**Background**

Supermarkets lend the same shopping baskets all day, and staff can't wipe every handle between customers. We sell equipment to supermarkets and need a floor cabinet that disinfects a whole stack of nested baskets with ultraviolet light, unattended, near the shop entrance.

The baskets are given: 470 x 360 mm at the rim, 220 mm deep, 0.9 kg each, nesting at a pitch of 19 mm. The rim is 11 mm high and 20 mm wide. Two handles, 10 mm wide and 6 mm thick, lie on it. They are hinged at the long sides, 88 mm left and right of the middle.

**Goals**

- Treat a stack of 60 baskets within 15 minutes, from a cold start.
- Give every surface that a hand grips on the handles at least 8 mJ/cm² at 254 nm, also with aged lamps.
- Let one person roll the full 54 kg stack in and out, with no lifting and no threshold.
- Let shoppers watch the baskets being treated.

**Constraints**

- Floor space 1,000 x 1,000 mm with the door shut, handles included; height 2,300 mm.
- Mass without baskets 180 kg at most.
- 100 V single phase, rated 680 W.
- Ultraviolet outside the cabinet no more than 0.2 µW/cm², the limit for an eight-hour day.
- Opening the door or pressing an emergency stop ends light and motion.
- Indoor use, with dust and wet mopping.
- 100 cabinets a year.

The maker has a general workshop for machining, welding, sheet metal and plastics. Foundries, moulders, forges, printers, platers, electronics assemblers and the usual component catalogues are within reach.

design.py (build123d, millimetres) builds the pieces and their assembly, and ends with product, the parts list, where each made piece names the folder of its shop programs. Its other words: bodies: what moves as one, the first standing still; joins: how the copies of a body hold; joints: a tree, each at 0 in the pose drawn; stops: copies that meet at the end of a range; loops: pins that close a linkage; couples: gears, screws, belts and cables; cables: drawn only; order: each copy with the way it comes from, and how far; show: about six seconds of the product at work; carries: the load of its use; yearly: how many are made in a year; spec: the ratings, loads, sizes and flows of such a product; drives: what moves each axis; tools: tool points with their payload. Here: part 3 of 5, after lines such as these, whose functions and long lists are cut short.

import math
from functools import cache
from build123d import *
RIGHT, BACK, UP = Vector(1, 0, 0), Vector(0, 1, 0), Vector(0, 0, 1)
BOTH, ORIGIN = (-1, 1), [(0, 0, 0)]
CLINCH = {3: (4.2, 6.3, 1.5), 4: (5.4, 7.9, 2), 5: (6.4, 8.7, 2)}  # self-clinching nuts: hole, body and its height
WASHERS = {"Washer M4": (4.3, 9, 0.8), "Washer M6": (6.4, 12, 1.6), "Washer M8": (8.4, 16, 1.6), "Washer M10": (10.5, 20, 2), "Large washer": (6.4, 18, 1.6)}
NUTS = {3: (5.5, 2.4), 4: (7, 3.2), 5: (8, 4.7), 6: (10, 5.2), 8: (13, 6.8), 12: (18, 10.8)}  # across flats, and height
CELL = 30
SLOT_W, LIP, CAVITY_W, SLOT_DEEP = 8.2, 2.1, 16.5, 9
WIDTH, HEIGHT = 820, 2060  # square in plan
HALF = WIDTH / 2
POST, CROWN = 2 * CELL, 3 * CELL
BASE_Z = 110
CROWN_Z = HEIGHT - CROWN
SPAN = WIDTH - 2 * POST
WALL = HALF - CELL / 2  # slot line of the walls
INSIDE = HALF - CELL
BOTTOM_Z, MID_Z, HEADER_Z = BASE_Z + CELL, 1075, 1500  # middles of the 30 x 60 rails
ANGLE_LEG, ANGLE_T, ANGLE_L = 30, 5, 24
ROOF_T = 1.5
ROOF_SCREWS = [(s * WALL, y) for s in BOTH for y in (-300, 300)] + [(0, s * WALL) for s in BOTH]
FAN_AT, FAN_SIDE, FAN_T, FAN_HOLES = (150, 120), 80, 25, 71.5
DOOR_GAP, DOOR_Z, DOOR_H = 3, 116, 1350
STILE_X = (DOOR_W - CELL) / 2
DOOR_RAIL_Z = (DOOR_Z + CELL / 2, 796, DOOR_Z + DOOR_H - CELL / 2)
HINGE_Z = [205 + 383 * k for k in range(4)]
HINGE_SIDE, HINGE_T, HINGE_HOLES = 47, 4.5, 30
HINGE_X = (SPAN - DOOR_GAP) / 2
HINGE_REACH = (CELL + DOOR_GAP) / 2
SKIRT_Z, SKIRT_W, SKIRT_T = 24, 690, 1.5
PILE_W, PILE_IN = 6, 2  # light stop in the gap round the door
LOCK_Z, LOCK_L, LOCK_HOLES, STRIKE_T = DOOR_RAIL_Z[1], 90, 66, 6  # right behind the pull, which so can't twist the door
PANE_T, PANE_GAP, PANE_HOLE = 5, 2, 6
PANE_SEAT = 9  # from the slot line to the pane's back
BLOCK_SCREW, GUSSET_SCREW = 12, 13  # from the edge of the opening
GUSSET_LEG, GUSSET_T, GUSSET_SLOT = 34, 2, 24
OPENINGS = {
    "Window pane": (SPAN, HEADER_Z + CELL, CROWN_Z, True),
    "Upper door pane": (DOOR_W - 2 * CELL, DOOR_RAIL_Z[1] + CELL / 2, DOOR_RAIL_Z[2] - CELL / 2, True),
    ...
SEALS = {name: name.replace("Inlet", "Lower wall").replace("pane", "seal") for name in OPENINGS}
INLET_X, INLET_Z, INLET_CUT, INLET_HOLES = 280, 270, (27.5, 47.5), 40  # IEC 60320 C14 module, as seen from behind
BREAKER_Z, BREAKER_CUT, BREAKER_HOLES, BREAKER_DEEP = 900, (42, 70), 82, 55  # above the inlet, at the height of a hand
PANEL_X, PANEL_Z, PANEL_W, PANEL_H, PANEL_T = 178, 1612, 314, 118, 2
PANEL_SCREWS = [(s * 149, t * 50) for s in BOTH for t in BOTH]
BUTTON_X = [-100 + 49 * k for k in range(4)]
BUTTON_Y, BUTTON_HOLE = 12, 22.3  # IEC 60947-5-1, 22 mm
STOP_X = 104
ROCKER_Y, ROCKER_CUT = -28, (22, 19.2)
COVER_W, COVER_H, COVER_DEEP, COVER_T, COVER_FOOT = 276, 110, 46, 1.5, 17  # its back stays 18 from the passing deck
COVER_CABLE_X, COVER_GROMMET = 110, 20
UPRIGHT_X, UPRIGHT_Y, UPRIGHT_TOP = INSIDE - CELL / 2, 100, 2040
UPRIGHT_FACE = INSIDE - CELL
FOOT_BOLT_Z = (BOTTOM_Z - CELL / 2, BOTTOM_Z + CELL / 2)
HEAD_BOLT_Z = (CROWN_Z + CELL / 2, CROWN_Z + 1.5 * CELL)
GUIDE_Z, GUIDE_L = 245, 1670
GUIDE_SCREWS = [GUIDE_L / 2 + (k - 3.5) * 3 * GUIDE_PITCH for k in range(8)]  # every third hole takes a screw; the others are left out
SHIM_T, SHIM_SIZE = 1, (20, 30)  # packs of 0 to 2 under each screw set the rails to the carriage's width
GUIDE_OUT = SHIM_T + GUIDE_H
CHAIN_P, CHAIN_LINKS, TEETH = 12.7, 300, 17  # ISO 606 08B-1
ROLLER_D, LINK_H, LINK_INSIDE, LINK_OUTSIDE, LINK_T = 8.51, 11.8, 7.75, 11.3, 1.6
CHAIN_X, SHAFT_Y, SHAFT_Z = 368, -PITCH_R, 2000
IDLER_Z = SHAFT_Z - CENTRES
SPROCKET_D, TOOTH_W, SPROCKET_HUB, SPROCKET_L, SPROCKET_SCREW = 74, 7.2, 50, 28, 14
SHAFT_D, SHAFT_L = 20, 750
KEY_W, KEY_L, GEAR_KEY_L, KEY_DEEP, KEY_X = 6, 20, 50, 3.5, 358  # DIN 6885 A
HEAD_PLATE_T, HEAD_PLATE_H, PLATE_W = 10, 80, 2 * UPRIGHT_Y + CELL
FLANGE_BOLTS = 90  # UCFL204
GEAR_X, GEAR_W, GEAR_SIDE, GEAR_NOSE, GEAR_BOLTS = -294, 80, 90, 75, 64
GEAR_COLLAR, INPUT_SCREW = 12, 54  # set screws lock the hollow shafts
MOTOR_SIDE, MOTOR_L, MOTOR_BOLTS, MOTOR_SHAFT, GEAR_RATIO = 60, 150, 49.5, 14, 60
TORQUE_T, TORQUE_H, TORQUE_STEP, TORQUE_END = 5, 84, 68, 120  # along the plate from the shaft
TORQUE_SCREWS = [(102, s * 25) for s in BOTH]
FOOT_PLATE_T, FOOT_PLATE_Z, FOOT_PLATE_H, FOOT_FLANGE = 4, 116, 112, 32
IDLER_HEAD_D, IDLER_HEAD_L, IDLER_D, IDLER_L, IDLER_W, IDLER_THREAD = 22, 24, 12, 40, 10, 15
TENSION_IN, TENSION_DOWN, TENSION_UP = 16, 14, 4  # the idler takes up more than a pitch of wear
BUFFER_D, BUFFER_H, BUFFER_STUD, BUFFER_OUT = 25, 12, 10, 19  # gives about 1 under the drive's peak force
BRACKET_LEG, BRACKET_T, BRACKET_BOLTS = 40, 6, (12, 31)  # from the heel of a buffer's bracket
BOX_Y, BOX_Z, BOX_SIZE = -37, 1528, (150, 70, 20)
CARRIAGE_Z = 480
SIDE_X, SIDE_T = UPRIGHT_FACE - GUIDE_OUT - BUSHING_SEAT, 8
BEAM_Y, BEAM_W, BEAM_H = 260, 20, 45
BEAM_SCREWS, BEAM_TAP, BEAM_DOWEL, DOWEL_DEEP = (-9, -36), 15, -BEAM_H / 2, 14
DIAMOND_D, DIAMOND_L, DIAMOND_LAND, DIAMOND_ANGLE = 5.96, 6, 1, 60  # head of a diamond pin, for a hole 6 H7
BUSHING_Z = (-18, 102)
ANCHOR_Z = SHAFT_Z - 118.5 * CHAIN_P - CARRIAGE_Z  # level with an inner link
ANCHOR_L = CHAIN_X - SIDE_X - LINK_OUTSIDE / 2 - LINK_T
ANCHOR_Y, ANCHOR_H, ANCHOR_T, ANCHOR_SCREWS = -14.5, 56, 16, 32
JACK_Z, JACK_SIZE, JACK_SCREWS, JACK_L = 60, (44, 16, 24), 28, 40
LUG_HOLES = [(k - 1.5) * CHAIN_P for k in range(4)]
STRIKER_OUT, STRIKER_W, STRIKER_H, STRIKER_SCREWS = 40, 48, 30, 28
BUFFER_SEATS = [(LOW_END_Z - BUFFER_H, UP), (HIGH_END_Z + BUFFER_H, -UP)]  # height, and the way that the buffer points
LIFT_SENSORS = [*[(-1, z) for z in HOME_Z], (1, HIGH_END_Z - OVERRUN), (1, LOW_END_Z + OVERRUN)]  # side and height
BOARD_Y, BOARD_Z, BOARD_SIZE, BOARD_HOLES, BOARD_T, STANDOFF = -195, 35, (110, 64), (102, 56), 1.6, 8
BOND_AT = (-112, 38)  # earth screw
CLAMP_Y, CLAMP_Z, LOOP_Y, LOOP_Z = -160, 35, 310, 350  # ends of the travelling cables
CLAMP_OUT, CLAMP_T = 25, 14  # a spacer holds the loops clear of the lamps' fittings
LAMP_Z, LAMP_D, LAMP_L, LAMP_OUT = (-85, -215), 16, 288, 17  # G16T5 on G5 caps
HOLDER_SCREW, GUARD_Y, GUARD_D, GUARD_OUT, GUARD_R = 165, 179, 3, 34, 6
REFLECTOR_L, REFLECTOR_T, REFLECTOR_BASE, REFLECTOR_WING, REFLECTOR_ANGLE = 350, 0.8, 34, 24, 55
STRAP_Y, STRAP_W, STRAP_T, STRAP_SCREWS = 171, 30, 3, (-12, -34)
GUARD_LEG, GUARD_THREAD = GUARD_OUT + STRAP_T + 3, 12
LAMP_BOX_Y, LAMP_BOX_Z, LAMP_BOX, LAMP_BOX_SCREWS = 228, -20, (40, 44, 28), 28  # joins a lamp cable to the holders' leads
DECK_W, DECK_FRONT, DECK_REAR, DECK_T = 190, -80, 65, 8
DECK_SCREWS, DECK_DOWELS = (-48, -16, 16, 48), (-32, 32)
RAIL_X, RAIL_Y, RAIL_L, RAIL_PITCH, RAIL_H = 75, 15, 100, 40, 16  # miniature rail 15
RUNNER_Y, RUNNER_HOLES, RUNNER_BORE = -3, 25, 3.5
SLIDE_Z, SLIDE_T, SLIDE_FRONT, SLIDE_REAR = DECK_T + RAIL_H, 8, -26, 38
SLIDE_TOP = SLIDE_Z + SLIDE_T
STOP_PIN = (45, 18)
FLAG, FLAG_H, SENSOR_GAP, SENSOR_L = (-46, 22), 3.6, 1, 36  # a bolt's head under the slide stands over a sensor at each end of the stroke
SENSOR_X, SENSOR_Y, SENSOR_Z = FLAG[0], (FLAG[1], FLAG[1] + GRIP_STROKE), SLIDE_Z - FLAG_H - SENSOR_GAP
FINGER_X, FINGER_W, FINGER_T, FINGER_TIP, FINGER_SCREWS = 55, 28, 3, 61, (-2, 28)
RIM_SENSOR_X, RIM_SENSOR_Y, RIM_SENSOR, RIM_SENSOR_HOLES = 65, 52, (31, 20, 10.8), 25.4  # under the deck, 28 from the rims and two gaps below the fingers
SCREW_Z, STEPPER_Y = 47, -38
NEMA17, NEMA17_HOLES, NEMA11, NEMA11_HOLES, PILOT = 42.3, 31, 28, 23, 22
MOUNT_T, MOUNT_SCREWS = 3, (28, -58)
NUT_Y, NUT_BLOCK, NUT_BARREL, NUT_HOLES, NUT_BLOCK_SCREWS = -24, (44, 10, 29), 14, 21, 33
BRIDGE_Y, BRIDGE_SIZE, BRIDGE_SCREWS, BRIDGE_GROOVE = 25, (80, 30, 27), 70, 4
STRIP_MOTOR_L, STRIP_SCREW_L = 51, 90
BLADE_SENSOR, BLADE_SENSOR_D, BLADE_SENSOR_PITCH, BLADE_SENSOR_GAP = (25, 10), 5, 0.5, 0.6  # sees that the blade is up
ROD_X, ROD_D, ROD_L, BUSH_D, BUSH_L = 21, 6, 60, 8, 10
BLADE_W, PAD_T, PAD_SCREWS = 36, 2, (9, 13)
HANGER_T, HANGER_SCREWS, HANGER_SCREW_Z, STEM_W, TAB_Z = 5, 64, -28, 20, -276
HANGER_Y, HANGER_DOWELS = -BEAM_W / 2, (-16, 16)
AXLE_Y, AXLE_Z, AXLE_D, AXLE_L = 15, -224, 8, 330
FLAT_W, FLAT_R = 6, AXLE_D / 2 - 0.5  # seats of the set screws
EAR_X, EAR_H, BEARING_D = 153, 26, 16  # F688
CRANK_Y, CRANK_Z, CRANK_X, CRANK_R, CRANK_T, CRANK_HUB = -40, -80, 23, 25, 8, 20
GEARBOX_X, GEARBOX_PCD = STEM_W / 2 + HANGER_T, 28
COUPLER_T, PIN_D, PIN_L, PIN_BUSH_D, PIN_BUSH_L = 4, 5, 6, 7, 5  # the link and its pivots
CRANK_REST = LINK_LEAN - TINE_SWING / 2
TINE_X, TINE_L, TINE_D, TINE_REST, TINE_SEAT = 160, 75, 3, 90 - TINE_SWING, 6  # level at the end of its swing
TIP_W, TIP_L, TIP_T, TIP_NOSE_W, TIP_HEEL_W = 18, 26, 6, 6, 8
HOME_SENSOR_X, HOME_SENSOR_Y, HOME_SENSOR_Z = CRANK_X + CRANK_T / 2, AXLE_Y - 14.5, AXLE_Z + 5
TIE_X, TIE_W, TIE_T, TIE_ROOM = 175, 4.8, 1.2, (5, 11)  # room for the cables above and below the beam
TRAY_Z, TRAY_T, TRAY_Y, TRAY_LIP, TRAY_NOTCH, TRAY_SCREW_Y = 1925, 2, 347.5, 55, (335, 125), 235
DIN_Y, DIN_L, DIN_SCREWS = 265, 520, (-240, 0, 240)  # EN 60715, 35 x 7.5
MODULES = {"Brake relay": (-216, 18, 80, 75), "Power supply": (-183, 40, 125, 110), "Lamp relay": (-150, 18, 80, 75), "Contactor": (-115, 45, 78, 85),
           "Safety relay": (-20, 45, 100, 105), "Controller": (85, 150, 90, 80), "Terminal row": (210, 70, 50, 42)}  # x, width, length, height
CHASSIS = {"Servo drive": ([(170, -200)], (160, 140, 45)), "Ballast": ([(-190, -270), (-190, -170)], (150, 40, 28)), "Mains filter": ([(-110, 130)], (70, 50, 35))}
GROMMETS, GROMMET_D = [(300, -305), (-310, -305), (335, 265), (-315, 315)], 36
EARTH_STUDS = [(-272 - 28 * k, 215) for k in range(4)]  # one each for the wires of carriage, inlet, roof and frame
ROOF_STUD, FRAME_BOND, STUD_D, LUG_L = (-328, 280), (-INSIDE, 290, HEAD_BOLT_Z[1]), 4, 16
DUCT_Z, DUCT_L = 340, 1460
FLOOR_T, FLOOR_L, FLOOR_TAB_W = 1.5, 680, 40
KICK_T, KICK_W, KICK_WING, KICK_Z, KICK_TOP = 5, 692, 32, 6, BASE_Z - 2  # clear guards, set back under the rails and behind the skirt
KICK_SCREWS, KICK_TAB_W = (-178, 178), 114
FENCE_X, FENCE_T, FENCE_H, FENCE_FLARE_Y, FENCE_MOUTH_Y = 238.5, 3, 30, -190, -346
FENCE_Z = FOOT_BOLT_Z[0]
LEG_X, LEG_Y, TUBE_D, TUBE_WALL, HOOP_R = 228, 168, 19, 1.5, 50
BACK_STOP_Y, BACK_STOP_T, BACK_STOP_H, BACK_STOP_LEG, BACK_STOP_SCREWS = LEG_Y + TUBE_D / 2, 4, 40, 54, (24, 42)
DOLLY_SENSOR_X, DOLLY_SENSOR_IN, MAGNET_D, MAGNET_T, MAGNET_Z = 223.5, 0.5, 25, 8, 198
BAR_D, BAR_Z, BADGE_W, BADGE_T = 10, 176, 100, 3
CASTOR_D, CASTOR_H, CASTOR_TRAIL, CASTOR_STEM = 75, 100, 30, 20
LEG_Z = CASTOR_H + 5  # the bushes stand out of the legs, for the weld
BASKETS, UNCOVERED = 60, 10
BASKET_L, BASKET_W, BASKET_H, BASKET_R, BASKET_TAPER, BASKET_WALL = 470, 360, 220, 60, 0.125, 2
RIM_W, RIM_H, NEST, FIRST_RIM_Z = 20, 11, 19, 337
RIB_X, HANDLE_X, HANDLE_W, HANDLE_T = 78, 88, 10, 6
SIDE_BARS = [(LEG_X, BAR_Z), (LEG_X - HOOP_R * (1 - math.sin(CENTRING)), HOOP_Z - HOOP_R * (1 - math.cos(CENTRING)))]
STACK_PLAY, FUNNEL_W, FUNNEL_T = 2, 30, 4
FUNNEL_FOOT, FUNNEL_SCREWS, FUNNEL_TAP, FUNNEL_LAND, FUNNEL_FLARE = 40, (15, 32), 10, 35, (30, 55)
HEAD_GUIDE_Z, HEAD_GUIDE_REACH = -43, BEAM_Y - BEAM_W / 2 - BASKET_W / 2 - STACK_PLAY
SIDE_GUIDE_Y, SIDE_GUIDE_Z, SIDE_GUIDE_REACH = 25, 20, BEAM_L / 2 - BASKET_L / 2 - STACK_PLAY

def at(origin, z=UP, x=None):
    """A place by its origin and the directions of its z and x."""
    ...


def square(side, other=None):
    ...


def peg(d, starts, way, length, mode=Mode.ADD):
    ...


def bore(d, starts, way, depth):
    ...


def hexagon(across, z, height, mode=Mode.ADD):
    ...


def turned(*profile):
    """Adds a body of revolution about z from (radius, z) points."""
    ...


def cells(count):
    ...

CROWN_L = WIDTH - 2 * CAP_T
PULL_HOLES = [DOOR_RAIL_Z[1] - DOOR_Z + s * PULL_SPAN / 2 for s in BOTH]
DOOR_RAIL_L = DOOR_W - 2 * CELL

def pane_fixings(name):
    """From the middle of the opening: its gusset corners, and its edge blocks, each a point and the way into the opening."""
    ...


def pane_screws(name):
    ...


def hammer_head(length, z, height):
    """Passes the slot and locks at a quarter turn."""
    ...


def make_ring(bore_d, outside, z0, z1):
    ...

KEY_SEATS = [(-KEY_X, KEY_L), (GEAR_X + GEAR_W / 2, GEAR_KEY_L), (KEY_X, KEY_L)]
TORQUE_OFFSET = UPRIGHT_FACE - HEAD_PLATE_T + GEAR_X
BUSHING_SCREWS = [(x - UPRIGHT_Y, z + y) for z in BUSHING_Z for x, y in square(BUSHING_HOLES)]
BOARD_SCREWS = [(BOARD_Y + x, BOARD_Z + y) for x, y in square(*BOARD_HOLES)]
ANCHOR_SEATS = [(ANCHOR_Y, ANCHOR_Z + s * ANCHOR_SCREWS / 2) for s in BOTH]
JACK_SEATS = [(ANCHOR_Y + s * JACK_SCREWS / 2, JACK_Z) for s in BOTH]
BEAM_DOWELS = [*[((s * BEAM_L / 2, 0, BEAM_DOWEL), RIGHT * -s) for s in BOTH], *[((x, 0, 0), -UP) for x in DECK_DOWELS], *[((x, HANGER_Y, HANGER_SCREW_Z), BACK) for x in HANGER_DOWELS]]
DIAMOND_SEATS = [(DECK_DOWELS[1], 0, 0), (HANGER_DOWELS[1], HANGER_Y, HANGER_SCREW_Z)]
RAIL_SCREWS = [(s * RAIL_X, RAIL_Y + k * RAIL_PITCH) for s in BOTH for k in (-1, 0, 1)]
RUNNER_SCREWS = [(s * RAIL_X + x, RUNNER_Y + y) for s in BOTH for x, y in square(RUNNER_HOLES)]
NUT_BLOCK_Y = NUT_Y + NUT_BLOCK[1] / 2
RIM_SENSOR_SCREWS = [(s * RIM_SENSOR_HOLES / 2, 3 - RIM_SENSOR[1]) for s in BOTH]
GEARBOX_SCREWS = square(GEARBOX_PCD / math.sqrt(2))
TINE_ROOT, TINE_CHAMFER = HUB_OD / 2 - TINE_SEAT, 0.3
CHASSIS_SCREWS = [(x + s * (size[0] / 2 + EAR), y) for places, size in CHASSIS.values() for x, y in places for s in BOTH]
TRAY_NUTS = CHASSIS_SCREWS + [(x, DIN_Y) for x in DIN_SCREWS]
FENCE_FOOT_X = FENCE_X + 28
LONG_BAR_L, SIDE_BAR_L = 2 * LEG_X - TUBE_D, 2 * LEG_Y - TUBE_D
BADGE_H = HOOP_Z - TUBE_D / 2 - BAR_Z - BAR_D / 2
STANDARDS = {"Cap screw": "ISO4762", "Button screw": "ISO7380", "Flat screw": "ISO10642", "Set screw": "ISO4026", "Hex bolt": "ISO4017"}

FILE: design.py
def make_nut(m, across, height):
    with BuildPart() as nut:
        hexagon(across, 0, height)
        bore(m, [(0, 0, 0)], UP, height)
    return nut.part


def make_dome_nut():
    """DIN 1587 M3."""
    with BuildPart() as nut:
        hexagon(NUTS[3][0], 0, NUTS[3][1])
        peg(5.2, ORIGIN, UP, 6)
        fillet(nut.edges().group_by(Axis.Z)[-1], 2.4)
        bore(3, ORIGIN, UP, 3.6)
    return nut.part


def make_washer(name):
    bore_d, outside, t = WASHERS[name]
    return make_ring(bore_d, outside, 0, t)


def make_clinch_nut(m):
    hole, body, height = CLINCH[m]
    with BuildPart() as nut:
        turned((m / 2, -0.9), (hole / 2, -0.9), (hole / 2, 0), (body / 2, 0), (body / 2, height), (m / 2, height))
    return nut.part


def make_slot_nut(m):
    """z = 0 bears on the underside of the slot's lips, and the slot runs along x."""
    with BuildPart() as nut:
        hammer_head(16, -2.4, 2.4)
        hammer_head(12.4, -4.2, 1.8)
        hammer_head(7.8, 0, 1.6)
        bore(m, [(0, 0, 2)], -UP, 7)
    return nut.part


def make_dowel(length):
    with BuildPart() as dowel:
        turned((0, 0), (2.4, 0), (3, 0.6), (3, length - 0.6), (2.4, length), (0, length))
    return dowel.part


def make_diamond_pin():
    """Its head is relieved along x, the line to the round dowel, and bears on two lands across that line."""
    r, land, slope = DIAMOND_D / 2, DIAMOND_LAND / 2, math.tan(math.radians(DIAMOND_ANGLE / 2))
    waist = land + slope * math.sqrt(r ** 2 - land ** 2)
    with BuildPart() as pin:
        add(make_dowel(DOWEL_DEEP + DIAMOND_L))
        with BuildSketch(Plane.XY.offset(DOWEL_DEEP)):
            Circle(DIAMOND_D)
            with BuildSketch(mode=Mode.SUBTRACT):
                Polygon((waist, 0), (0, waist / slope), (-waist, 0), (0, -waist / slope), align=None)
                Circle(r, mode=Mode.INTERSECT)
        extrude(amount=DIAMOND_L, mode=Mode.SUBTRACT)
    return pin.part


# ---------------------------------------------------------------- where each copy goes, in the order of assembly
# Screws and nuts of the carriage and the drive are fitted with medium threadlocker

PLACES, BODIES, JOINS, FASTENERS, GROUPS = {}, {"frame": []}, [], {}, []


def numbers(point):
    return [round(c, 3) + 0.0 for c in Vector(point)]


class Stage:
    """A run of assembly steps. Its copies are placed in its frame and move with its body."""

    def __init__(self, frame=Location(), body="frame", steps=None):
        self.frame, self.body, self.steps = frame, body, [] if steps is None else steps

    def within(self, frame=Location(), body=None):
        return Stage(self.frame * frame, body or self.body, self.steps)

    def bench(self, frame=Location(), body=None):
        """A group that is built aside, and then fitted."""
        return Stage(self.frame * frame, body or self.body)

    def point(self, point):
        return numbers((self.frame * Pos(Vector(point))).position)

    def way(self, way):
        return numbers((self.frame * Pos(Vector(way))).position - self.frame.position)

    def copy(self, piece, place=Location(), body=None):
        PLACES.setdefault(piece, []).append(self.frame * place)
        name = f"{piece}-{len(PLACES[piece])}"
        BODIES.setdefault(body or self.body, []).append(name)
        return name

    def step(self, names, way, travel, **more):
        self.steps.append({"put": names, **({"from": self.way(way), "travel": round(travel)} if self.steps and "in_place" not in more else {}), **more})
        return names

    def put(self, piece, place=Location(), way=UP, travel=60, **more):
        return self.step([self.copy(piece, place)], way, travel, **more)[0]

    def fit(self, name, group, way, travel, **more):
        name = f"{name} {len(GROUPS) + 1}"
        GROUPS.append(name)
        self.steps.append({"group": name, "steps": group.steps})
        first = all("group" in step for step in self.steps)
        self.steps.append({"put": [f"@{name}"], **({} if first else {"from": self.way(way), "travel": round(travel)}), **more})

    def screws(self, kind, m, length, seats, out, *then):
        """out is the side that the heads are on; then are further moves, where they come round a corner."""
        piece = f"{kind} M{m}x{length}"
        FASTENERS[piece] = {"bought": f"{STANDARDS[kind]} M{m}x{length}", "finish": "stainless steel"}
        names = [self.copy(piece, at(seat, out)) for seat in seats]
        self.steps.append({"put": names, "path": [self.way(move) for move in (out * (length + 1), *then)]} if then else {"put": names, "from": self.way(out), "travel": length + 1})
        return names

    def washers(self, piece, seats, out):
        """Gives the seats on top of them."""
        self.step([self.copy(piece, at(seat, out)) for seat in seats], out, 10)
        return [Vector(seat) + out * WASHERS[piece][2] for seat in seats]

    def nuts(self, m, seats, out, corner=None):
        self.step([self.copy(f"Nut M{m}", at(seat, out, corner)) for seat in seats], out, 12)

    def clinch(self, m, seats, out, sheet):
        names = self.step([self.copy(f"Clinch nut M{m}", at(seat, out)) for seat in seats], out, 20)
        JOINS.extend([name, sheet, "press"] for name in names)

    def hammer(self, piece, place, point, out):
        """Goes into the slot lengthwise, and is turned to lock."""
        return self.put(piece, place, out, 10, turn={"at": self.point(point), "axis": self.way(out), "angle": 90})

    def slot_nuts(self, m, points, out, along):
        """The points lie in the profile's face."""
        for point in points:
            self.hammer(f"Slot nut M{m}", at(Vector(point) - out * LIP, out, along), point, out)

    def slot_screws(self, kind, m, length, points, out, grip, *then):
        return self.screws(kind, m, length, [Vector(point) + out * grip for point in points], out, *then)


def quarter(k):
    return Rot(0, 0, 90 * k)


def rail_with_screws(stage, piece, length, z, cores, travel, y=WALL, way=UP):
    """A rail along x whose screw heads slide along the slots at its ends."""
    rail = stage.bench()
    rail.put(piece, at((-length / 2, y, z), RIGHT, BACK))
    for s in BOTH:
        rail.screws("Button screw", 8, 20, [(s * (length / 2 + LIP), y, z + v) for v in cores], RIGHT * s)
    stage.fit(piece.lower(), rail, way, travel)


def fit_kick_plate(stage, y, way, travel):
    guard = stage.bench(Pos(0, y))
    plate = guard.put("Kick plate")
    JOINS.append([guard.put("Kick plate lip", way=BACK, travel=KICK_WING + 10), plate, "glue"])
    stage.fit("kick plate", guard, way, travel)


def build_frame(stage):
    corner = HALF - POST / 2
    for k in range(4):
        leg = stage.bench(quarter(k) * Pos(corner, corner))
        leg.step([leg.copy("Foot pad"), leg.copy("Foot stud")], UP, 0)
        leg.put("Nut M12", Pos(0, 0, BASE_Z - NUTS[12][1]), UP, 40)
        leg.put("Post", Pos(0, 0, BASE_Z), UP, 30)
        stage.fit("leg", leg, UP, 100)
    for k in range(4):  # back, left, front, right
        for z in [HEADER_Z] if k == 2 else [BOTTOM_Z, MID_Z]:
            rail_with_screws(stage.within(quarter(k)), "Rail", SPAN, z, cells(2), CROWN_Z + POST - z)
    seal = stage.put("Base seal", Pos(0, 0, BASE_Z), -UP, 20)
    JOINS.extend([seal, f"Rail-{n}", "glue"] for n, place in enumerate(PLACES["Rail"], 1) if place.position.Z < MID_Z - CELL)
    seats, walls = [Vector(x, -INSIDE, FENCE_Z) for x in KICK_SCREWS], [stage.within(quarter(k)) for k in (2, 1, 3)]
    for wall in walls:  # back, right, left
        wall.slot_nuts(6, seats, BACK, RIGHT)
        fit_kick_plate(wall, -INSIDE, UP, HEIGHT)
    walls[0].screws("Button screw", 6, 14, walls[0].washers("Large washer", [seat + BACK * KICK_T for seat in seats], BACK), BACK)
    stage.put("Floor plate", way=UP, travel=HEIGHT)
    for wall in walls[1:]:
        wall.slot_screws("Button screw", 6, 14, seats, BACK, KICK_T + FLOOR_T)


def build_crown(stage):
    z = CROWN_Z + CROWN / 2
    for s in BOTH:
        stage.screws("Button screw", 8, 20, [(s * WALL, t * y, CROWN_Z + LIP) for t in BOTH for y in (WALL, WALL - CELL)], UP)
        stage.put("Crown rail", at((s * WALL, -CROWN_L / 2, z), BACK, -RIGHT), -BACK, WIDTH + 10)
    for s in BOTH:
        rail_with_screws(stage, "Cross rail", 2 * INSIDE, z, (-CELL, CELL), 40, s * WALL, BACK * s)
    for k, (s, t) in enumerate(square(2)):
        cap = stage.put("End cap", at((s * WALL, t * CROWN_L / 2, z), BACK * t, RIGHT), BACK * t, 10)
        JOINS.append([cap, f"Crown rail-{1 + k // 2}", "press"])


def angle_on(stage, heel, face, other, piece="Angle bracket"):
    """An angle whose first leg lies on a face that looks along face, and whose second leg stands out from it."""
    return stage.put(piece, at(heel, other.cross(face), other), face, 40)


def buffer_on_upright(side, z, way):
    """The buffer stands on z and points along way. The bolts pass through the upright, so the bracket can't slip."""
    heel = Vector(-UPRIGHT_FACE, UPRIGHT_Y, z)
    angle_on(side, heel, RIGHT, -way, "Buffer bracket")
    side.screws("Cap screw", 6, 40, side.washers("Large washer", [heel - way * bolt - RIGHT * CELL for bolt in BRACKET_BOLTS], -RIGHT), -RIGHT)
    side.put("Buffer", at(heel + RIGHT * BUFFER_OUT, way), way, 15)

def build_uprights(side, turned_round):
    """Drawn for the left wall."""
    wall, mid = -INSIDE, MID_Z + CELL / 2
    side.slot_nuts(6, [(wall, s * UPRIGHT_Y, z) for s in BOTH for z in FOOT_BOLT_Z + HEAD_BOLT_Z], RIGHT, BACK)
    guide = side.bench(Pos(0, -UPRIGHT_Y))
    guide.put("Guide upright", Pos(-UPRIGHT_X, 0, BASE_Z))
    guide.step([guide.copy("Shim", at((-UPRIGHT_FACE, 0, GUIDE_Z + z), RIGHT, BACK)) for z in GUIDE_SCREWS], RIGHT, 10)
    guide.step([guide.copy("Guide support", Pos(SHIM_T - UPRIGHT_FACE, 0, GUIDE_Z)), guide.copy("Guide shaft", Pos(GUIDE_OUT - UPRIGHT_FACE, 0, GUIDE_Z))], RIGHT, 30)
    guide.screws("Cap screw", 6, 45, [(wall + SLOT_DEEP, 0, GUIDE_Z + z) for z in GUIDE_SCREWS], -RIGHT)
    side.fit("guide", guide, RIGHT, 60)
    side.put("Upright", Pos(-UPRIGHT_X, UPRIGHT_Y, BASE_Z), RIGHT, 60)
    for s in BOTH:
        heel = Vector(wall, s * (UPRIGHT_Y + CELL / 2), mid)
        on_rail, on_upright = heel + BACK * (s * CELL / 2), heel + RIGHT * (CELL / 2)
        side.slot_nuts(6, [on_rail], RIGHT, BACK)
        side.slot_nuts(6, [on_upright], BACK * s, UP)
        angle_on(side, heel, RIGHT, BACK * s)
        side.slot_screws("Button screw", 6, 12, [on_rail], RIGHT, ANGLE_T)
        side.slot_screws("Button screw", 6, 12, [on_upright], BACK * s, ANGLE_T)

    foot, hand = side.bench(), "right" if turned_round else "left"
    y, face = -SHAFT_Y if turned_round else SHAFT_Y, FOOT_PLATE_T - UPRIGHT_FACE
    gap = BACK.rotate(Axis.X, -180 / TEETH)
    gap = Vector(0, -gap.Y, gap.Z) if turned_round else gap
    foot.put("Foot plate", at((-UPRIGHT_FACE, 0, FOOT_PLATE_Z), RIGHT, BACK))
    foot.put("Idler pin", at((face, y, IDLER_Z), -RIGHT, UP), RIGHT, 45)
    foot.put("Idler sleeve", at((-UPRIGHT_FACE, y, IDLER_Z), -RIGHT), -RIGHT, 35)
    wheel = at((-CHAIN_X, y, IDLER_Z), -RIGHT, gap)
    foot.step([foot.copy("Idler inner ring", wheel), foot.copy("Idler sprocket", wheel, f"{hand} idler")], -RIGHT, 25)
    foot.put("Nut M12", at((-CHAIN_X - IDLER_W / 2, y, IDLER_Z), -RIGHT), -RIGHT, 16)
    foot.screws("Hex bolt", 6, 110, [(face + TENSION_IN, y, FOOT_PLATE_Z - 2 * FOOT_PLATE_T)], -UP)
    side.fit("tensioner", foot, RIGHT, 60)
    side.slot_screws("Cap screw", 6, 40, [(wall, s * UPRIGHT_Y, z) for s in BOTH for z in FOOT_BOLT_Z], RIGHT, CELL + FOOT_PLATE_T, RIGHT * 100)
    buffer_on_upright(side, *BUFFER_SEATS[0])


def earth_lug(stage, m):
    """The lug points along +x; gives the seat on top of it."""
    stage.put(f"Lock washer M{m}", Location(), UP, 10)
    stage.put(f"Earth lug M{m}", Pos(0, 0, 0.5), UP, 10)
    return [(0, 0, 1.3)]


def earth_stud(stage, sheet, t):
    JOINS.append([stage.put("Earth stud", Pos(0, 0, -t), -UP, 12), sheet, "press"])
    stage.nuts(STUD_D, earth_lug(stage, STUD_D), UP)


def earth_screw(stage, m):
    stage.screws("Button screw", m, 8, earth_lug(stage, m), UP)


def build_lamps(side):
    """Drawn for the left side plate; heights are from the top of the beams."""
    for s in BOTH:
        side.put("Lamp strap", at((-SIDE_X - (STRAP_T if s > 0 else 0), s * STRAP_Y, 0), RIGHT * s, BACK * s), -RIGHT, 20)
        side.screws("Button screw", 5, 10, [(-SIDE_X - STRAP_T, s * STRAP_Y, z) for z in STRAP_SCREWS], -RIGHT)
    for z in LAMP_Z:
        side.put("Reflector", at((-SIDE_X, 0, z), RIGHT, BACK), RIGHT, 30)
        for s in BOTH:
            side.put("Lamp holder", at((REFLECTOR_T - SIDE_X, s * LAMP_L / 2, z), RIGHT, BACK * s), RIGHT, 30)
        side.screws("Button screw", 3, 8, [(REFLECTOR_T + 4 - SIDE_X, s * HOLDER_SCREW, z) for s in BOTH], RIGHT)
        middle = (LAMP_OUT - SIDE_X, 0, z)
        side.put("Lamp", at(middle, BACK, UP), RIGHT, 40, turn={"at": side.point(middle), "axis": side.way(BACK), "angle": 90})
        guard = side.bench()
        guard.put("Lamp guard", at((GUARD_OUT - GUARD_LEG - SIDE_X, 0, z), RIGHT, BACK))
        guard.nuts(3, [(-SIDE_X + NUTS[3][1], s * GUARD_Y, z) for s in BOTH], -RIGHT, UP)
        side.fit("guard", guard, RIGHT, 45)
        side.step([side.copy("Dome nut", at((-SIDE_X - STRAP_T, s * GUARD_Y, z), -RIGHT, UP)) for s in BOTH], -RIGHT, 12)


def stack_guide(stage, piece):
    stage.put(piece, way=BACK, travel=30)
    stage.screws("Button screw", 5, 12, [(0, FUNNEL_T, z) for z in FUNNEL_SCREWS], BACK)


def build_side(ring):
    """The left side plate with all that it carries."""
    side = ring.bench()
    on = side.within(at((-SIDE_X, 0, 0), RIGHT, BACK))
    on.put("Side plate")
    for z in BUSHING_Z:
        side.put("Ball bushing", Pos(GUIDE_OUT - UPRIGHT_FACE, -UPRIGHT_Y, z), -RIGHT, 30)
    on.screws("Cap screw", 6, 16, [(x, y, SIDE_T) for x, y in BUSHING_SCREWS], UP)
    on.put("Striker", at((UPRIGHT_Y, 0, 0), -UP, RIGHT), -UP, 30)
    on.screws("Cap screw", 6, 20, [(UPRIGHT_Y + s * STRIKER_SCREWS / 2, 0, SIDE_T) for s in BOTH], UP)
    on.put("Chain anchor", at((ANCHOR_Y, ANCHOR_Z, 0), -UP, BACK), -UP, 30)
    on.screws("Cap screw", 8, 25, on.washers("Washer M8", [(x, y, SIDE_T) for x, y in ANCHOR_SEATS], UP), UP)
    on.put("Jack block", at((ANCHOR_Y, JACK_Z, 0), -UP, RIGHT), -UP, 30)
    on.screws("Cap screw", 6, 20, [(x, y, SIDE_T) for x, y in JACK_SEATS], UP)
    on.nuts(8, [(ANCHOR_Y, JACK_Z + JACK_SIZE[1] / 2, -JACK_SIZE[2] / 2)], BACK, RIGHT)
    on.screws("Hex bolt", 8, JACK_L, [(ANCHOR_Y, ANCHOR_Z + ANCHOR_H / 2 + JACK_L, -JACK_SIZE[2] / 2)], BACK)
    on.step([on.copy("Standoff", Pos(x, y, SIDE_T)) for x, y in BOARD_SCREWS], UP, 10)
    on.put("Head board", Pos(BOARD_Y, BOARD_Z, SIDE_T + STANDOFF), UP, 20)
    on.screws("Button screw", 3, 6, [(x, y, SIDE_T + STANDOFF + BOARD_T) for x, y in BOARD_SCREWS], UP)
    build_lamps(side)
    stack_guide(side.within(Pos(SIDE_T - SIDE_X, SIDE_GUIDE_Y, SIDE_GUIDE_Z) * quarter(-1)), "Side guide")
    return side


def barrel_sensor(stage, face, way, nut, nut_way, pieces=("Position sensor", "Sensor nut")):
    stage.put(pieces[0], at(face, way), -way, 40)
    stage.put(pieces[1], at(nut, nut_way, BACK if abs(way.Z) > 0.5 else UP), nut_way, 40)


def build_gripper(head, end):
    head.put("Deck")
    head.screws("Cap screw", 6, 20, [(x, 0, DECK_T) for x in DECK_SCREWS], UP)
    rim = head.within(Pos(RIM_SENSOR_X, RIM_SENSOR_Y))
    rim.put("Rim sensor", way=-UP, travel=50)
    rim.screws("Cap screw", 3, 16, [(x, y, -RIM_SENSOR[2]) for x, y in RIM_SENSOR_SCREWS], -UP)
    for y in SENSOR_Y:
        barrel_sensor(head, (SENSOR_X, y, SENSOR_Z), UP, (SENSOR_X, y, DECK_T), UP)
    for s in BOTH:
        head.put("Miniature rail", Pos(s * RAIL_X, RAIL_Y, DECK_T), UP, 20)
    head.screws("Cap screw", 3, 12, [(x, y, DECK_T + 5.5) for x, y in RAIL_SCREWS], UP)
    moving = head.within(body=f"{end} gripper")
    for s in BOTH:
        moving.put("Runner", Pos(s * RAIL_X, RUNNER_Y, DECK_T), -BACK, 70)

    slide = moving.bench(Pos(0, 0, SLIDE_TOP))
    plate = slide.put("Slide", Pos(0, 0, -SLIDE_T))
    JOINS.append([slide.put("Stop pin", Pos(*STOP_PIN, -30), UP, 35), plate, "press"])
    slide.put("Flag bolt", at(slide.washers("Washer M4", [(*FLAG, -SLIDE_T)], -UP)[0], -UP), -UP, 10)
    slide.put("Nut block", Pos(0, NUT_BLOCK_Y), UP, 20)
    slide.screws("Cap screw", 4, 35, [(s * NUT_BLOCK_SCREWS / 2, NUT_BLOCK_Y, NUT_BLOCK[2]) for s in BOTH], UP)
    slide.put("Lead nut", at((0, NUT_Y, SCREW_Z - SLIDE_TOP), BACK, RIGHT), -BACK, 15)
    slide.screws("Cap screw", 3, 12, [(s * NUT_HOLES / 2, NUT_Y - 3.5, SCREW_Z - SLIDE_TOP) for s in BOTH], -BACK)

    top, stripper = BRIDGE_SIZE[2], f"{end} stripper"
    bridge = slide.bench(Pos(0, BRIDGE_Y))
    name = bridge.put("Bridge")
    for s in BOTH:
        for z, way in ((BRIDGE_GROOVE, -UP), (top, UP)):
            JOINS.append([bridge.put("Bush", at((s * ROD_X, 0, z), way), way, 15), name, "press"])
    bridge.step([bridge.copy("Stripper motor", Pos(0, 0, top)), bridge.copy("Stripper screw", Pos(0, 0, FINGER_T), stripper)], UP, 40)
    bridge.screws("Cap screw", 2.5, 60, [(x, y, top + STRIP_MOTOR_L) for x, y in square(NEMA11_HOLES)], UP)
    barrel_sensor(bridge, (*BLADE_SENSOR, FINGER_T + BLADE_SENSOR_GAP), -UP, (*BLADE_SENSOR, top), UP, ("Blade sensor", "Blade sensor nut"))
    blade = bridge.bench(body=stripper)
    blade.put("Blade")
    blade.put("Pad", at((0, 0, 0), -UP, -RIGHT), -UP, 10)
    blade.screws("Button screw", 3, 5, [(s * PAD_SCREWS[0], PAD_SCREWS[1], -PAD_T) for s in BOTH], -UP)
    bridge.fit("blade", blade, -UP, 15)
    bridge.step([bridge.copy("Guide screw", Pos(s * ROD_X, 0, FINGER_T), stripper) for s in BOTH], UP, 45)
    bridge.within(body=stripper).nuts(4, ORIGIN, -UP)
    bridge.within(body=stripper).nuts(5, [(s * ROD_X, 0, 0) for s in BOTH], -UP)
    slide.fit("stripper", bridge, UP, 30)
    slide.screws("Cap screw", 4, 35, [(s * BRIDGE_SCREWS / 2, BRIDGE_Y, top) for s in BOTH], UP)
    head.fit("slide", slide, UP, 50)
    moving.screws("Cap screw", 3, 8, [(x, y, SLIDE_TOP - RUNNER_BORE) for x, y in RUNNER_SCREWS], UP)
    for s in BOTH:
        moving.put("Finger", Pos(s * FINGER_X, 0, SLIDE_TOP), UP, 20)
    moving.screws("Button screw", 5, 10, [(s * FINGER_X, y, SLIDE_TOP + FINGER_T) for s in BOTH for y in FINGER_SCREWS], UP)

    drive, axis = head.bench(), at((0, STEPPER_Y, SCREW_Z), BACK, -UP)
    drive.step([drive.copy("Gripper motor", axis), drive.copy("Lead screw", axis, f"{end} lead screw")], UP, 0)
    drive.put("Motor mount", Pos(0, STEPPER_Y, DECK_T), BACK, 95)
    drive.screws("Button screw", 3, 6, [(x, STEPPER_Y + MOUNT_T, SCREW_Z + z) for x, z in square(NEMA17_HOLES)], BACK)
    head.fit("gripper drive", drive, -BACK, 105)
    head.screws("Cap screw", 4, 10, [(s * MOUNT_SCREWS[0], MOUNT_SCREWS[1], DECK_T + MOUNT_T) for s in BOTH], UP)


CRANK_WAY, TINE_WAY, TIP_UP = BACK.rotate(Axis.X, CRANK_REST), (-UP).rotate(Axis.X, TINE_REST), BACK.rotate(Axis.X, TINE_REST)
MOTOR_AXIS, AXLE_AXIS = Vector(0, CRANK_Y, CRANK_Z), Vector(0, AXLE_Y, AXLE_Z)


def build_handle_lifter(head, end):
    lifter = head.bench()
    crank, tines = lifter.within(body=f"{end} crank"), lifter.within(body=f"{end} tines")
    hanger = lifter.put("Hanger", Pos(0, HANGER_Y))
    face = at(MOTOR_AXIS + RIGHT * GEARBOX_X, RIGHT, -BACK)
    lifter.step([lifter.copy("Lifter motor", face), crank.copy("Lifter output", at(face.position, RIGHT, CRANK_WAY))], -RIGHT, 28)
    lifter.screws("Button screw", 3, 10, [MOTOR_AXIS + Vector(GEARBOX_X + HANGER_T, y, z) for y, z in GEARBOX_SCREWS], RIGHT)
    crank.put("Crank", at(MOTOR_AXIS + RIGHT * CRANK_X, RIGHT, CRANK_WAY), RIGHT, 15)
    for s in BOTH:
        seat = at(AXLE_AXIS + RIGHT * (s * EAR_X), RIGHT * s)
        outer, _ = lifter.step([lifter.copy("Axle bearing", seat), tines.copy("Axle bearing inner ring", seat)], RIGHT * s, 10)
        JOINS.append([outer, hanger, "press"])
    tines.put("Crank", at(AXLE_AXIS + RIGHT * CRANK_X, RIGHT, CRANK_WAY), BACK, 30)
    tines.put("Axle", at(AXLE_AXIS - RIGHT * (AXLE_L / 2), RIGHT, CRANK_WAY), RIGHT, AXLE_L + 5)
    crank.screws("Set screw", 4, 6, [MOTOR_AXIS + RIGHT * HOME_SENSOR_X - CRANK_WAY * (FLAT_R + 6)], -CRANK_WAY)
    # The home sensor sees the lower crank's lock nut only at the start of the swing, and the tines home on its edge;
    # the key reaches its screw through the sensor's hole.
    tines.put("Nut M4", at(AXLE_AXIS + RIGHT * HOME_SENSOR_X - CRANK_WAY * (CRANK_HUB / 2), -CRANK_WAY, RIGHT), RIGHT, 15)
    tines.screws("Set screw", 4, 10, [AXLE_AXIS + RIGHT * HOME_SENSOR_X - CRANK_WAY * (FLAT_R + 10)], -CRANK_WAY)
    for s in BOTH:
        tine, centre = tines.bench(), AXLE_AXIS + RIGHT * (s * TINE_X)
        hub = tine.put("Tine hub", at(centre, RIGHT * s, TINE_WAY))
        wire = tine.put("Tine", at(centre + TINE_WAY * TINE_ROOT, TINE_WAY), TINE_WAY, 10)
        tip = tine.put("Tine tip", at(centre + TINE_WAY * TINE_L - TIP_UP * (TIP_T / 2), TIP_UP, RIGHT), TINE_WAY, 10)
        JOINS.extend([[wire, hub, "press"], [tip, wire, "press"]])
        lifter.fit("tine", tine, RIGHT * s, 15)
        tines.screws("Set screw", 4, 6, [centre - CRANK_WAY * (FLAT_R + 6)], -CRANK_WAY)
    pin = RIGHT * (CRANK_X + CRANK_T) + CRANK_WAY * CRANK_R
    link = lifter.bench(Pos(pin + RIGHT * (PIN_L - COUPLER_T - 0.5)), f"{end} link")
    bar = link.put("Link", at(MOTOR_AXIS, RIGHT, AXLE_AXIS - MOTOR_AXIS))
    JOINS.extend([link.put("Link bush", at(centre, -RIGHT), -RIGHT, 10), bar, "press"] for centre in (MOTOR_AXIS, AXLE_AXIS))
    lifter.fit("link", link, RIGHT, 15)
    for stage, centre in ((crank, MOTOR_AXIS), (tines, AXLE_AXIS)):
        stage.put("Link screw", at(centre + pin, RIGHT), RIGHT, 15)
    barrel_sensor(lifter, (HOME_SENSOR_X, HOME_SENSOR_Y, HOME_SENSOR_Z), BACK, (HOME_SENSOR_X, HANGER_Y - HANGER_T, HOME_SENSOR_Z), -BACK)
    head.fit("handle lifter", lifter, -BACK, DECK_REAR - DECK_FRONT)
    head.screws("Cap screw", 6, 20, [(s * HANGER_SCREWS / 2, HANGER_Y - HANGER_T, HANGER_SCREW_Z) for s in BOTH], -BACK)


ENDS = {"front": quarter(0), "rear": quarter(2)}


def build_carriage(stage):
    ring = stage.bench(Pos(0, 0, CARRIAGE_Z), "carriage")
    for k, (end, turn) in enumerate(ENDS.items()):
        head = ring.bench(turn * Pos(0, -BEAM_Y))
        beam = head.put("Beam")
        for mouth, way in BEAM_DOWELS:
            pin, relief = ("Diamond pin", RIGHT) if mouth in DIAMOND_SEATS else ("Beam dowel", None)
            JOINS.append([head.put(pin, at(Vector(mouth) + way * DOWEL_DEEP, -way, relief), -way, 15), beam, "press"])
        stack_guide(head.within(Pos(0, BEAM_W / 2, HEAD_GUIDE_Z)), "Head guide")
        build_gripper(head, end)
        build_handle_lifter(head, end)
        for s in BOTH:
            JOINS.append([head.put("Cable tie", Pos(s * TIE_X, 0), in_place="tied"), beam, "tie"])
        ring.fit(f"{end} head", head, UP, 400)
    for turn in ENDS.values():
        half = ring.within(turn)
        half.fit("side", build_side(half), -RIGHT, 45)
        half.screws("Cap screw", 6, 20, [(-SIDE_X, s * BEAM_Y, z) for s in BOTH for z in BEAM_SCREWS], -RIGHT)
    earth_screw(ring.within(at((SIDE_X, -BOND_AT[0], BOND_AT[1]), RIGHT, UP)), 4)
    for s in BOTH:
        box = ring.within(at((s * SIDE_X, LAMP_BOX_Y, LAMP_BOX_Z), RIGHT * s, BACK))
        box.put("Lamp box", way=UP, travel=20)
        box.screws("Cap screw", 4, 35, [(t * LAMP_BOX_SCREWS / 2, 0, LAMP_BOX[2]) for t in BOTH], UP)
    clamp = ring.within(at((SIDE_X, -CLAMP_Y, CLAMP_Z), RIGHT, BACK))
    clamp.put("Clamp spacer", way=UP, travel=20)
    clamp.put("Cable clamp", Pos(0, 0, CLAMP_OUT), UP, 20)
    clamp.screws("Cap screw", 5, 45, [(0, 0, CLAMP_OUT + CLAMP_T)], UP)
    stage.fit("carriage", ring, UP, HEIGHT - CARRIAGE_Z - AXLE_Z + TINE_L)


def build_sensors(stage):
    front = -UPRIGHT_Y - CELL / 2
    for s, z in LIFT_SENSORS:
        seat = (s * UPRIGHT_X, front, z)
        stage.slot_nuts(5, [seat], -BACK, UP)
        stage.put("Lift sensor", at(seat, -BACK, RIGHT * s), -BACK, 20)
        stage.slot_screws("Cap screw", 5, 20, [seat], -BACK, 14)
    seats = [(INSIDE, -UPRIGHT_Y, BOX_Z + s * 22) for s in BOTH]
    stage.slot_nuts(5, seats, RIGHT, UP)
    stage.put("Junction box", at((INSIDE, BOX_Y, BOX_Z), RIGHT, BACK), RIGHT, 40)
    stage.slot_screws("Cap screw", 5, 10, seats, RIGHT, 4)
    seat = (INSIDE, LOOP_Y, MID_Z - CELL / 2)
    stage.slot_nuts(5, [seat], -RIGHT, BACK)
    stage.put("Cable clamp", at(seat, -RIGHT, -BACK), -RIGHT, 20)
    stage.slot_screws("Cap screw", 5, 20, [seat], -RIGHT, CLAMP_T)
    seats = [(-SPAN / 2, UPRIGHT_X, DUCT_Z + z) for z in (100, DUCT_L - 100)]
    stage.slot_nuts(5, seats, RIGHT, UP)
    stage.put("Cable duct", Pos(-SPAN / 2, UPRIGHT_X, DUCT_Z), RIGHT, 30)
    stage.slot_screws("Button screw", 5, 8, seats, RIGHT, 2)


def build_dolly_guides(stage):
    for s in BOTH:
        on_post, on_rail = (s * SPAN / 2, -UPRIGHT_X, FENCE_Z), (s * FENCE_FOOT_X, INSIDE, FENCE_Z)
        stage.slot_nuts(6, [on_post], RIGHT * -s, UP)
        stage.slot_nuts(6, [on_rail], -BACK, RIGHT)
        stage.put("Dolly guide", at((0, 0, FENCE_Z), UP * s, RIGHT * s), UP, 70)
        stage.slot_screws("Button screw", 6, 10, [on_post], RIGHT * -s, FENCE_T)
        stage.slot_screws("Button screw", 6, 10, [on_rail], -BACK, FENCE_T)
    stop = stage.bench(Pos(0, BACK_STOP_Y, FENCE_Z))
    stop.put("Back stop")
    stop.put("Dolly magnet", at((0, 0, MAGNET_Z - FENCE_Z), -BACK), -BACK, 15)
    stop.nuts(5, [(0, BACK_STOP_T, MAGNET_Z - FENCE_Z)], BACK)
    stage.fit("back stop", stop, UP, 40)
    stop = stage.within(stop.frame)
    for s in BOTH:
        stop.screws("Button screw", 6, 14, [(s * (FENCE_X - BACK_STOP_T), y, 0) for y in BACK_STOP_SCREWS], RIGHT * -s)
        stop.nuts(6, [(s * (FENCE_X + FENCE_T), y, 0) for y in BACK_STOP_SCREWS], RIGHT * s)
        barrel_sensor(stop, (s * DOLLY_SENSOR_X, DOLLY_SENSOR_IN, 0), -BACK, (s * DOLLY_SENSOR_X, BACK_STOP_T, 0), BACK)


def build_tray(stage):
    tray = stage.bench(Pos(0, 0, TRAY_Z))
    sheet = tray.put("Tray")
    for x, y in GROMMETS:
        JOINS.append([tray.put("Grommet", Pos(x, y), -UP, 10), sheet, "snap"])
    tray.clinch(4, [(x, y, 0) for x, y in TRAY_NUTS], -UP, sheet)
    top = tray.within(Pos(0, 0, TRAY_T))
    for place in EARTH_STUDS:
        earth_stud(top.within(Pos(*place) * quarter(1)), sheet, TRAY_T)
    rail = top.put("DIN rail", Pos(0, DIN_Y), UP, 20)
    top.screws("Button screw", 4, 6, [(x, DIN_Y, 1) for x in DIN_SCREWS], UP)
    for name, (x, w, _, _) in MODULES.items():
        for k in range(2 if name == "Contactor" else 1):
            JOINS.append([top.put(name, Pos(x + k * (w + 1), DIN_Y), UP, 20), rail, "snap"])
    for name, (places, _) in CHASSIS.items():
        for place in places:
            top.put(name, Pos(*place), UP, 20)
    top.screws("Button screw", 4, 6, [(x, y, 2) for x, y in CHASSIS_SCREWS], UP)
    seats = {s: [(s * INSIDE, y, HEAD_BOLT_Z[0]) for y in (-TRAY_SCREW_Y, TRAY_SCREW_Y)] for s in BOTH}
    for s in BOTH:
        stage.slot_nuts(6, seats[s], RIGHT * -s, BACK)
    stage.fit("tray", tray, UP, HEIGHT - TRAY_Z + 10)
    for s in BOTH:
        stage.slot_screws("Button screw", 6, 8, seats[s], RIGHT * -s, TRAY_T)
    stage.slot_nuts(6, [FRAME_BOND], RIGHT, BACK)
    earth_screw(stage.within(at(FRAME_BOND, RIGHT, -BACK)), 6)


def build_lift_drive(stage):
    line = stage.within(Pos(0, SHAFT_Y, SHAFT_Z))
    drive = line.bench()
    turning = drive.within(body="cross shaft")

    def key(piece, x):
        turning.put(piece, at((x, SHAFT_D / 2 - KEY_DEEP, 0), BACK, RIGHT), BACK, 10)

    turning.put("Cross shaft", at((0, 0, 0), BACK, RIGHT))
    key("Long key", KEY_SEATS[1][0])
    face = at((GEAR_X, 0, 0), RIGHT, BACK)
    gear = drive.bench(face)
    gear.step([gear.copy("Gearhead"), gear.copy("Gearhead output", body="cross shaft"), gear.copy("Gearhead input", body="servo rotor")], UP, 0)
    gear.put("Torque plate", way=-UP, travel=20)
    gear.screws("Cap screw", 8, 16, [(x, y, -TORQUE_T) for x, y in square(GEAR_BOLTS)], -UP)
    drive.fit("gearhead", gear, -RIGHT, SHAFT_L / 2 + GEAR_X + GEAR_W + 30)
    turning.screws("Set screw", 6, 12, [(GEAR_X + GEAR_W + GEAR_COLLAR / 2, -SHAFT_D / 2 - 12, 0)], -BACK)
    for s in BOTH:
        inner = s * (UPRIGHT_FACE - HEAD_PLATE_T)
        bearing, seat = drive.bench(), at((inner, 0, 0), RIGHT * -s, BACK * -s)
        bearing.put("Head plate", at((inner - (HEAD_PLATE_T if s < 0 else 0), -SHAFT_Y, 0), RIGHT, BACK))
        bearing.step([bearing.copy("Flange unit", seat), bearing.copy("Flange unit inner ring", seat, "cross shaft")], RIGHT * -s, 20)
        bearing.screws("Hex bolt", 10, 25, bearing.washers("Washer M10", [(inner - s * 12, t * FLANGE_BOLTS / 2, 0) for t in BOTH], RIGHT * -s), RIGHT * -s)
        drive.fit("head bearing", bearing, RIGHT * s, 80)
        key("Key", s * KEY_X)
        turning.put("Sprocket", at((s * CHAIN_X, 0, 0), RIGHT * -s, BACK), RIGHT * s, 40)
        turning.screws("Set screw", 6, 12, [(s * (CHAIN_X - SPROCKET_SCREW), -SHAFT_D / 2 - 12, 0)], -BACK)
    arm = drive.within(face)
    arm.screws("Cap screw", 8, 16, arm.washers("Washer M8", [(x, y, TORQUE_T - TORQUE_OFFSET) for x, y in TORQUE_SCREWS], UP), UP)
    stage.fit("lift drive", drive, UP, 120)
    for s in BOTH:
        seats = [(s * (UPRIGHT_FACE - HEAD_PLATE_T), t * UPRIGHT_Y, z) for t in BOTH for z in HEAD_BOLT_Z]
        stage.screws("Cap screw", 6, 50, stage.washers("Washer M6", seats, RIGHT * -s), RIGHT * -s)
    motor = line.within(at((GEAR_X + GEAR_W / 2, GEAR_NOSE, 0), -BACK, -UP))
    motor.step([motor.copy("Servo motor"), motor.copy("Servo shaft", body="servo rotor")], -UP, 32)
    line.within(face, "servo rotor").screws("Set screw", 5, 4, [(INPUT_SCREW, MOTOR_SHAFT / 2 + 4, GEAR_W / 2)], BACK, BACK * 60)
    for s in BOTH:
        motor.screws("Cap screw", 5, 16, [(t * MOTOR_BOLTS / 2, s * MOTOR_BOLTS / 2, -8) for t in BOTH], -UP, BACK * (s * 15), RIGHT * -120)
    for s, turn in zip(BOTH, ENDS.values()):
        lugs = stage.within(turn * at((-SIDE_X - ANCHOR_L, ANCHOR_Y, CARRIAGE_Z + ANCHOR_Z), -RIGHT, UP), "carriage")
        stage.steps.append({"put": [line.copy("Chain", at((s * CHAIN_X, 0, 0), RIGHT, -UP)), lugs.copy("Chain lugs")], "in_place": "opened"})
        lugs.screws("Cap screw", 4, 12, [(x, 0, LINK_T) for x in LUG_HOLES], UP)


def build_roof(stage):
    for x, y in ROOF_SCREWS:
        stage.slot_nuts(5, [(x, y, HEIGHT)], UP, BACK if abs(x) == WALL else RIGHT)
    roof = stage.bench(Pos(0, 0, HEIGHT))
    sheet = roof.put("Roof")
    earth_stud(roof.within(at((*ROOF_STUD, 0), -UP, -BACK)), sheet, ROOF_T)
    roof.put("Fan", Pos(*FAN_AT), -UP, 20)
    roof.screws("Button screw", 4, 10, [(FAN_AT[0] + x, FAN_AT[1] + y, ROOF_T) for x, y in square(FAN_HOLES)], UP)
    stage.fit("roof", roof, UP, 40)
    stage.slot_screws("Button screw", 5, 8, [(x, y, HEIGHT) for x, y in ROOF_SCREWS], UP, ROOF_T)


def opening(name):
    """The frame of an opening in the front wall: x along it, y up, z outward from the slot line."""
    _, low, high, _ = OPENINGS[name]
    return at((0, -WALL, (low + high) / 2), -BACK, RIGHT)


def glaze(wall, name, fittings=None):
    stage = wall.within(opening(name))
    corners, blocks = pane_fixings(name)
    for k, corner in enumerate(corners):
        gusset = stage.within(Pos(*corner) * quarter(k))
        gusset.slot_nuts(5, [(GUSSET_SLOT, 0, 0)], BACK, RIGHT)
        gusset.slot_nuts(5, [(0, GUSSET_SLOT, 0)], RIGHT, BACK)
        bracket = gusset.bench()
        bracket.clinch(5, [(GUSSET_SCREW, GUSSET_SCREW, PANE_SEAT - GUSSET_T)], -UP, bracket.put("Gusset"))
        gusset.fit("gusset", bracket, UP, 30)
        gusset.screws("Button screw", 5, 8, [(GUSSET_SLOT, GUSSET_T, 0)], BACK, Vector(60, 60, 0))
        gusset.screws("Button screw", 5, 8, [(GUSSET_T, GUSSET_SLOT, 0)], RIGHT, Vector(60, 60, 0))
    for point, way in blocks:
        stage.hammer("Pane block", at(point, way, UP.cross(way)), point, way)
    pane = stage.bench(Pos(0, 0, PANE_SEAT))
    sheet = pane.put(name)
    JOINS.append([pane.put(SEALS[name], way=UP, travel=10), sheet, "glue"])
    if fittings:
        fittings(pane)
    stage.fit(name.lower(), pane, UP, 80)
    stage.screws("Button screw", 5, 10, [(x, y, PANE_SEAT + PANE_T) for x, y in pane_screws(name)], UP)


BUTTONS = ["Reset button", "Start button", "Pause button", "Start button"]


def fit_controls(pane):
    _, low, high, _ = OPENINGS["Window pane"]
    middle = pane.within(Pos(PANEL_X, PANEL_Z - (low + high) / 2))
    plate = middle.bench(Pos(0, 0, PANE_T + PANEL_T))
    sheet = plate.put("Control plate", Pos(0, 0, -PANEL_T))
    for name, x in zip(BUTTONS, BUTTON_X):
        plate.put(name, Pos(x, BUTTON_Y), UP, 50)
    plate.put("Stop guard", Pos(STOP_X, BUTTON_Y), UP, 20)
    plate.put("Emergency stop", Pos(STOP_X, BUTTON_Y, 2), UP, 70)
    plate.step([plate.copy("Button nut", at((x, BUTTON_Y, -PANEL_T), -UP)) for x in [*BUTTON_X, STOP_X]], -UP, 50)
    JOINS.append([plate.put("Power switch", Pos(STOP_X, ROCKER_Y), UP, 25), sheet, "snap"])
    middle.fit("control plate", plate, UP, 55)
    cover = middle.bench()
    shell = cover.put("Control cover")
    cover.clinch(3, [(x, y, -COVER_T) for x, y in PANEL_SCREWS], -UP, shell)
    JOINS.append([cover.put("Cover grommet", at((COVER_CABLE_X, COVER_H / 2 + 2 * COVER_T, -20), -BACK), BACK, 10), shell, "snap"])
    middle.fit("cover", cover, -UP, 50)
    middle.screws("Button screw", 3, 10, [(x, y, PANE_T + PANEL_T) for x, y in PANEL_SCREWS], UP)


def fit_inlet(pane):
    _, low, high, _ = OPENINGS["Inlet pane"]
    middle = pane.within(Pos(INLET_X, INLET_Z - (low + high) / 2))
    middle.put("Mains inlet", Pos(0, 0, PANE_T), UP, 50)
    middle.screws("Button screw", 3, 12, [(s * INLET_HOLES / 2, 0, PANE_T + 3) for s in BOTH], UP)
    middle.nuts(3, [(s * INLET_HOLES / 2, 0, 0) for s in BOTH], -UP)
    middle = middle.within(Pos(0, BREAKER_Z - INLET_Z))
    middle.put("Leakage breaker", Pos(0, 0, PANE_T), UP, BREAKER_DEEP + 5)
    middle.screws("Button screw", 3, 12, [(0, s * BREAKER_HOLES / 2, PANE_T + 3) for s in BOTH], UP)
    middle.nuts(3, [(0, s * BREAKER_HOLES / 2, 0) for s in BOTH], -UP)

def build_door(stage):
    post = [(-SPAN / 2, -UPRIGHT_X, LOCK_Z + s * LOCK_HOLES / 2) for s in BOTH]
    stage.slot_nuts(5, post, RIGHT, UP)
    stage.put("Door lock", at((-SPAN / 2, -UPRIGHT_X, LOCK_Z), RIGHT, BACK), RIGHT, 30)
    stage.slot_screws("Cap screw", 5, 30, post, RIGHT, CELL - 6, RIGHT * 60)

    door = stage.bench(body="door")
    hinge_stile = door.put("Hinge stile", Pos(STILE_X, -WALL, DOOR_Z))
    for z in DOOR_RAIL_Z:
        rail_with_screws(door, "Door rail", DOOR_RAIL_L, z, [0], DOOR_Z + DOOR_H + CELL - z, -WALL)
    pull_stile = door.put("Pull stile", Pos(-STILE_X, -WALL, DOOR_Z), UP, DOOR_H + 10)
    pile = door.put("Door pile", Pos(0, PILE_IN - HALF, DOOR_Z), -BACK, 12)
    JOINS.extend([pile, stile, "glue"] for stile in (hinge_stile, pull_stile))
    feet = door.washers("Large washer", [(-STILE_X, -HALF, DOOR_Z + z) for z in PULL_HOLES], -BACK)
    door.put("Pull", at((feet[0] + feet[1]) / 2, -BACK, UP), -BACK, 20)
    door.screws("Cap screw", 6, 30, [(-STILE_X, -INSIDE - SLOT_DEEP, DOOR_Z + z) for z in PULL_HOLES], BACK)
    for name in ("Lower door pane", "Upper door pane"):
        glaze(door, name)
    seats = [Vector(x, -INSIDE, DOOR_RAIL_Z[0]) for x in KICK_SCREWS]
    door.slot_nuts(6, seats, BACK, RIGHT)
    door.put("Skirt", at((0, SKIRT_T - INSIDE, SKIRT_Z), -BACK, RIGHT), BACK, 20)
    fit_kick_plate(door, SKIRT_T - INSIDE, BACK, 20)
    door.screws("Button screw", 6, 16, door.washers("Large washer", [seat + BACK * (SKIRT_T + KICK_T) for seat in seats], BACK), BACK)
    seats = [(-STILE_X, -INSIDE, LOCK_Z + s * LOCK_HOLES / 2) for s in BOTH]
    door.slot_nuts(5, seats, BACK, UP)
    door.put("Lock strike", at((-STILE_X, -INSIDE, LOCK_Z), BACK, -RIGHT), BACK, 20)
    door.slot_screws("Flat screw", 5, 12, seats, BACK, STRIKE_T)
    on_door, on_post = [[(HINGE_X + s * HINGE_REACH, -HALF, z + t * HINGE_HOLES / 2) for z in HINGE_Z for t in BOTH] for s in BOTH]
    door.slot_nuts(5, on_door, -BACK, UP)
    for z in HINGE_Z:
        pin = Pos(HINGE_X, -HALF - HINGE_T, z)
        door.step([door.copy("Door leaf", pin), door.copy("Post leaf", pin, "frame")], -BACK, 20)
    door.slot_screws("Flat screw", 5, 10, on_door, -BACK, HINGE_T)
    stage.slot_nuts(5, on_post, -BACK, UP)
    stage.fit("door", door, -BACK, 80)
    stage.slot_screws("Flat screw", 5, 10, on_post, -BACK, HINGE_T)


def rim_z(k):
    return FIRST_RIM_Z + k * NEST


def build_load(stage):
    """The dolly with its stack of baskets."""
    dolly = stage.bench(body="dolly")
    hoops = [dolly.put("Hoop", Pos(0, -LEG_Y, LEG_Z))]
    bars = [dolly.put("Side bar", at((s * x, -SIDE_BAR_L / 2, z), BACK), BACK, 20) for s in BOTH for x, z in SIDE_BARS]
    hoops.append(dolly.put("Hoop", Pos(0, LEG_Y, LEG_Z), BACK, 20))
    for s, hoop in zip(BOTH, hoops):
        bar = dolly.put("Long bar", at((-LONG_BAR_L / 2, s * LEG_Y, BAR_Z), RIGHT), BACK * s, 30)
        panel = dolly.put("Dolly panel", at((0, s * LEG_Y + BADGE_T / 2, BAR_Z + (BAR_D + BADGE_H) / 2), -BACK, RIGHT), BACK * s, 30)
        bushes = [dolly.put("Castor bush", Pos(t * LEG_X, s * LEG_Y, CASTOR_H), -UP, 30) for t in BOTH]
        JOINS.extend([[name, hoop, "weld"] for name in [*bars, bar, panel, *bushes]] + [[panel, bar, "weld"]])
    for x, y in square(2 * LEG_X, 2 * LEG_Y):
        wheel = at((x, y - CASTOR_TRAIL, CASTOR_D / 2), RIGHT)
        dolly.step([dolly.copy("Castor fork", at((x, y, CASTOR_H), UP, -BACK)), dolly.copy("Castor wheel", wheel)], -UP, 25)
    below = None
    for k in range(BASKETS):
        layer = dolly.within(body="dolly" if k < UNCOVERED else "raised stack")
        shown = k in (0, UNCOVERED - 1, UNCOVERED)
        parts = [layer.copy("Basket" if shown else "Nested basket", Pos(0, 0, rim_z(k)))]
        for hand, turn in (("left", quarter(2)), ("right", quarter(0))) if shown else ():
            parts.append(layer.copy("Basket handle", turn * Pos(HANDLE_X, 0, rim_z(k) + HANDLE_T / 2), f"{hand} handle" if k == UNCOVERED - 1 else None))
        name = layer.step(parts, UP, BASKET_H + 5)[0]
        if k != UNCOVERED:
            JOINS.extend([name, base, "rests"] for base in ([below] if below else hoops))
        below = name
    stage.fit("load", dolly, -BACK, WIDTH)


LINE = Stage()
build_frame(LINE)
build_crown(LINE)
for end, turn in ENDS.items():
    build_uprights(LINE.within(turn), end == "rear")
build_dolly_guides(LINE)
build_load(LINE)
build_carriage(LINE)
for turn in ENDS.values():
    buffer_on_upright(LINE.within(turn), *BUFFER_SEATS[1])
build_sensors(LINE)
build_tray(LINE)
build_lift_drive(LINE)
build_roof(LINE)
build_door(LINE)
glaze(LINE, "Window pane", fit_controls)
for k in (1, 2, 3):
    glaze(LINE.within(quarter(k)), "Upper wall pane")
    glaze(LINE.within(quarter(k)), *(("Inlet pane", fit_inlet) if k == 2 else ("Lower wall pane",)))


def copies(piece, part):
    return [place * part for place in PLACES[piece]]
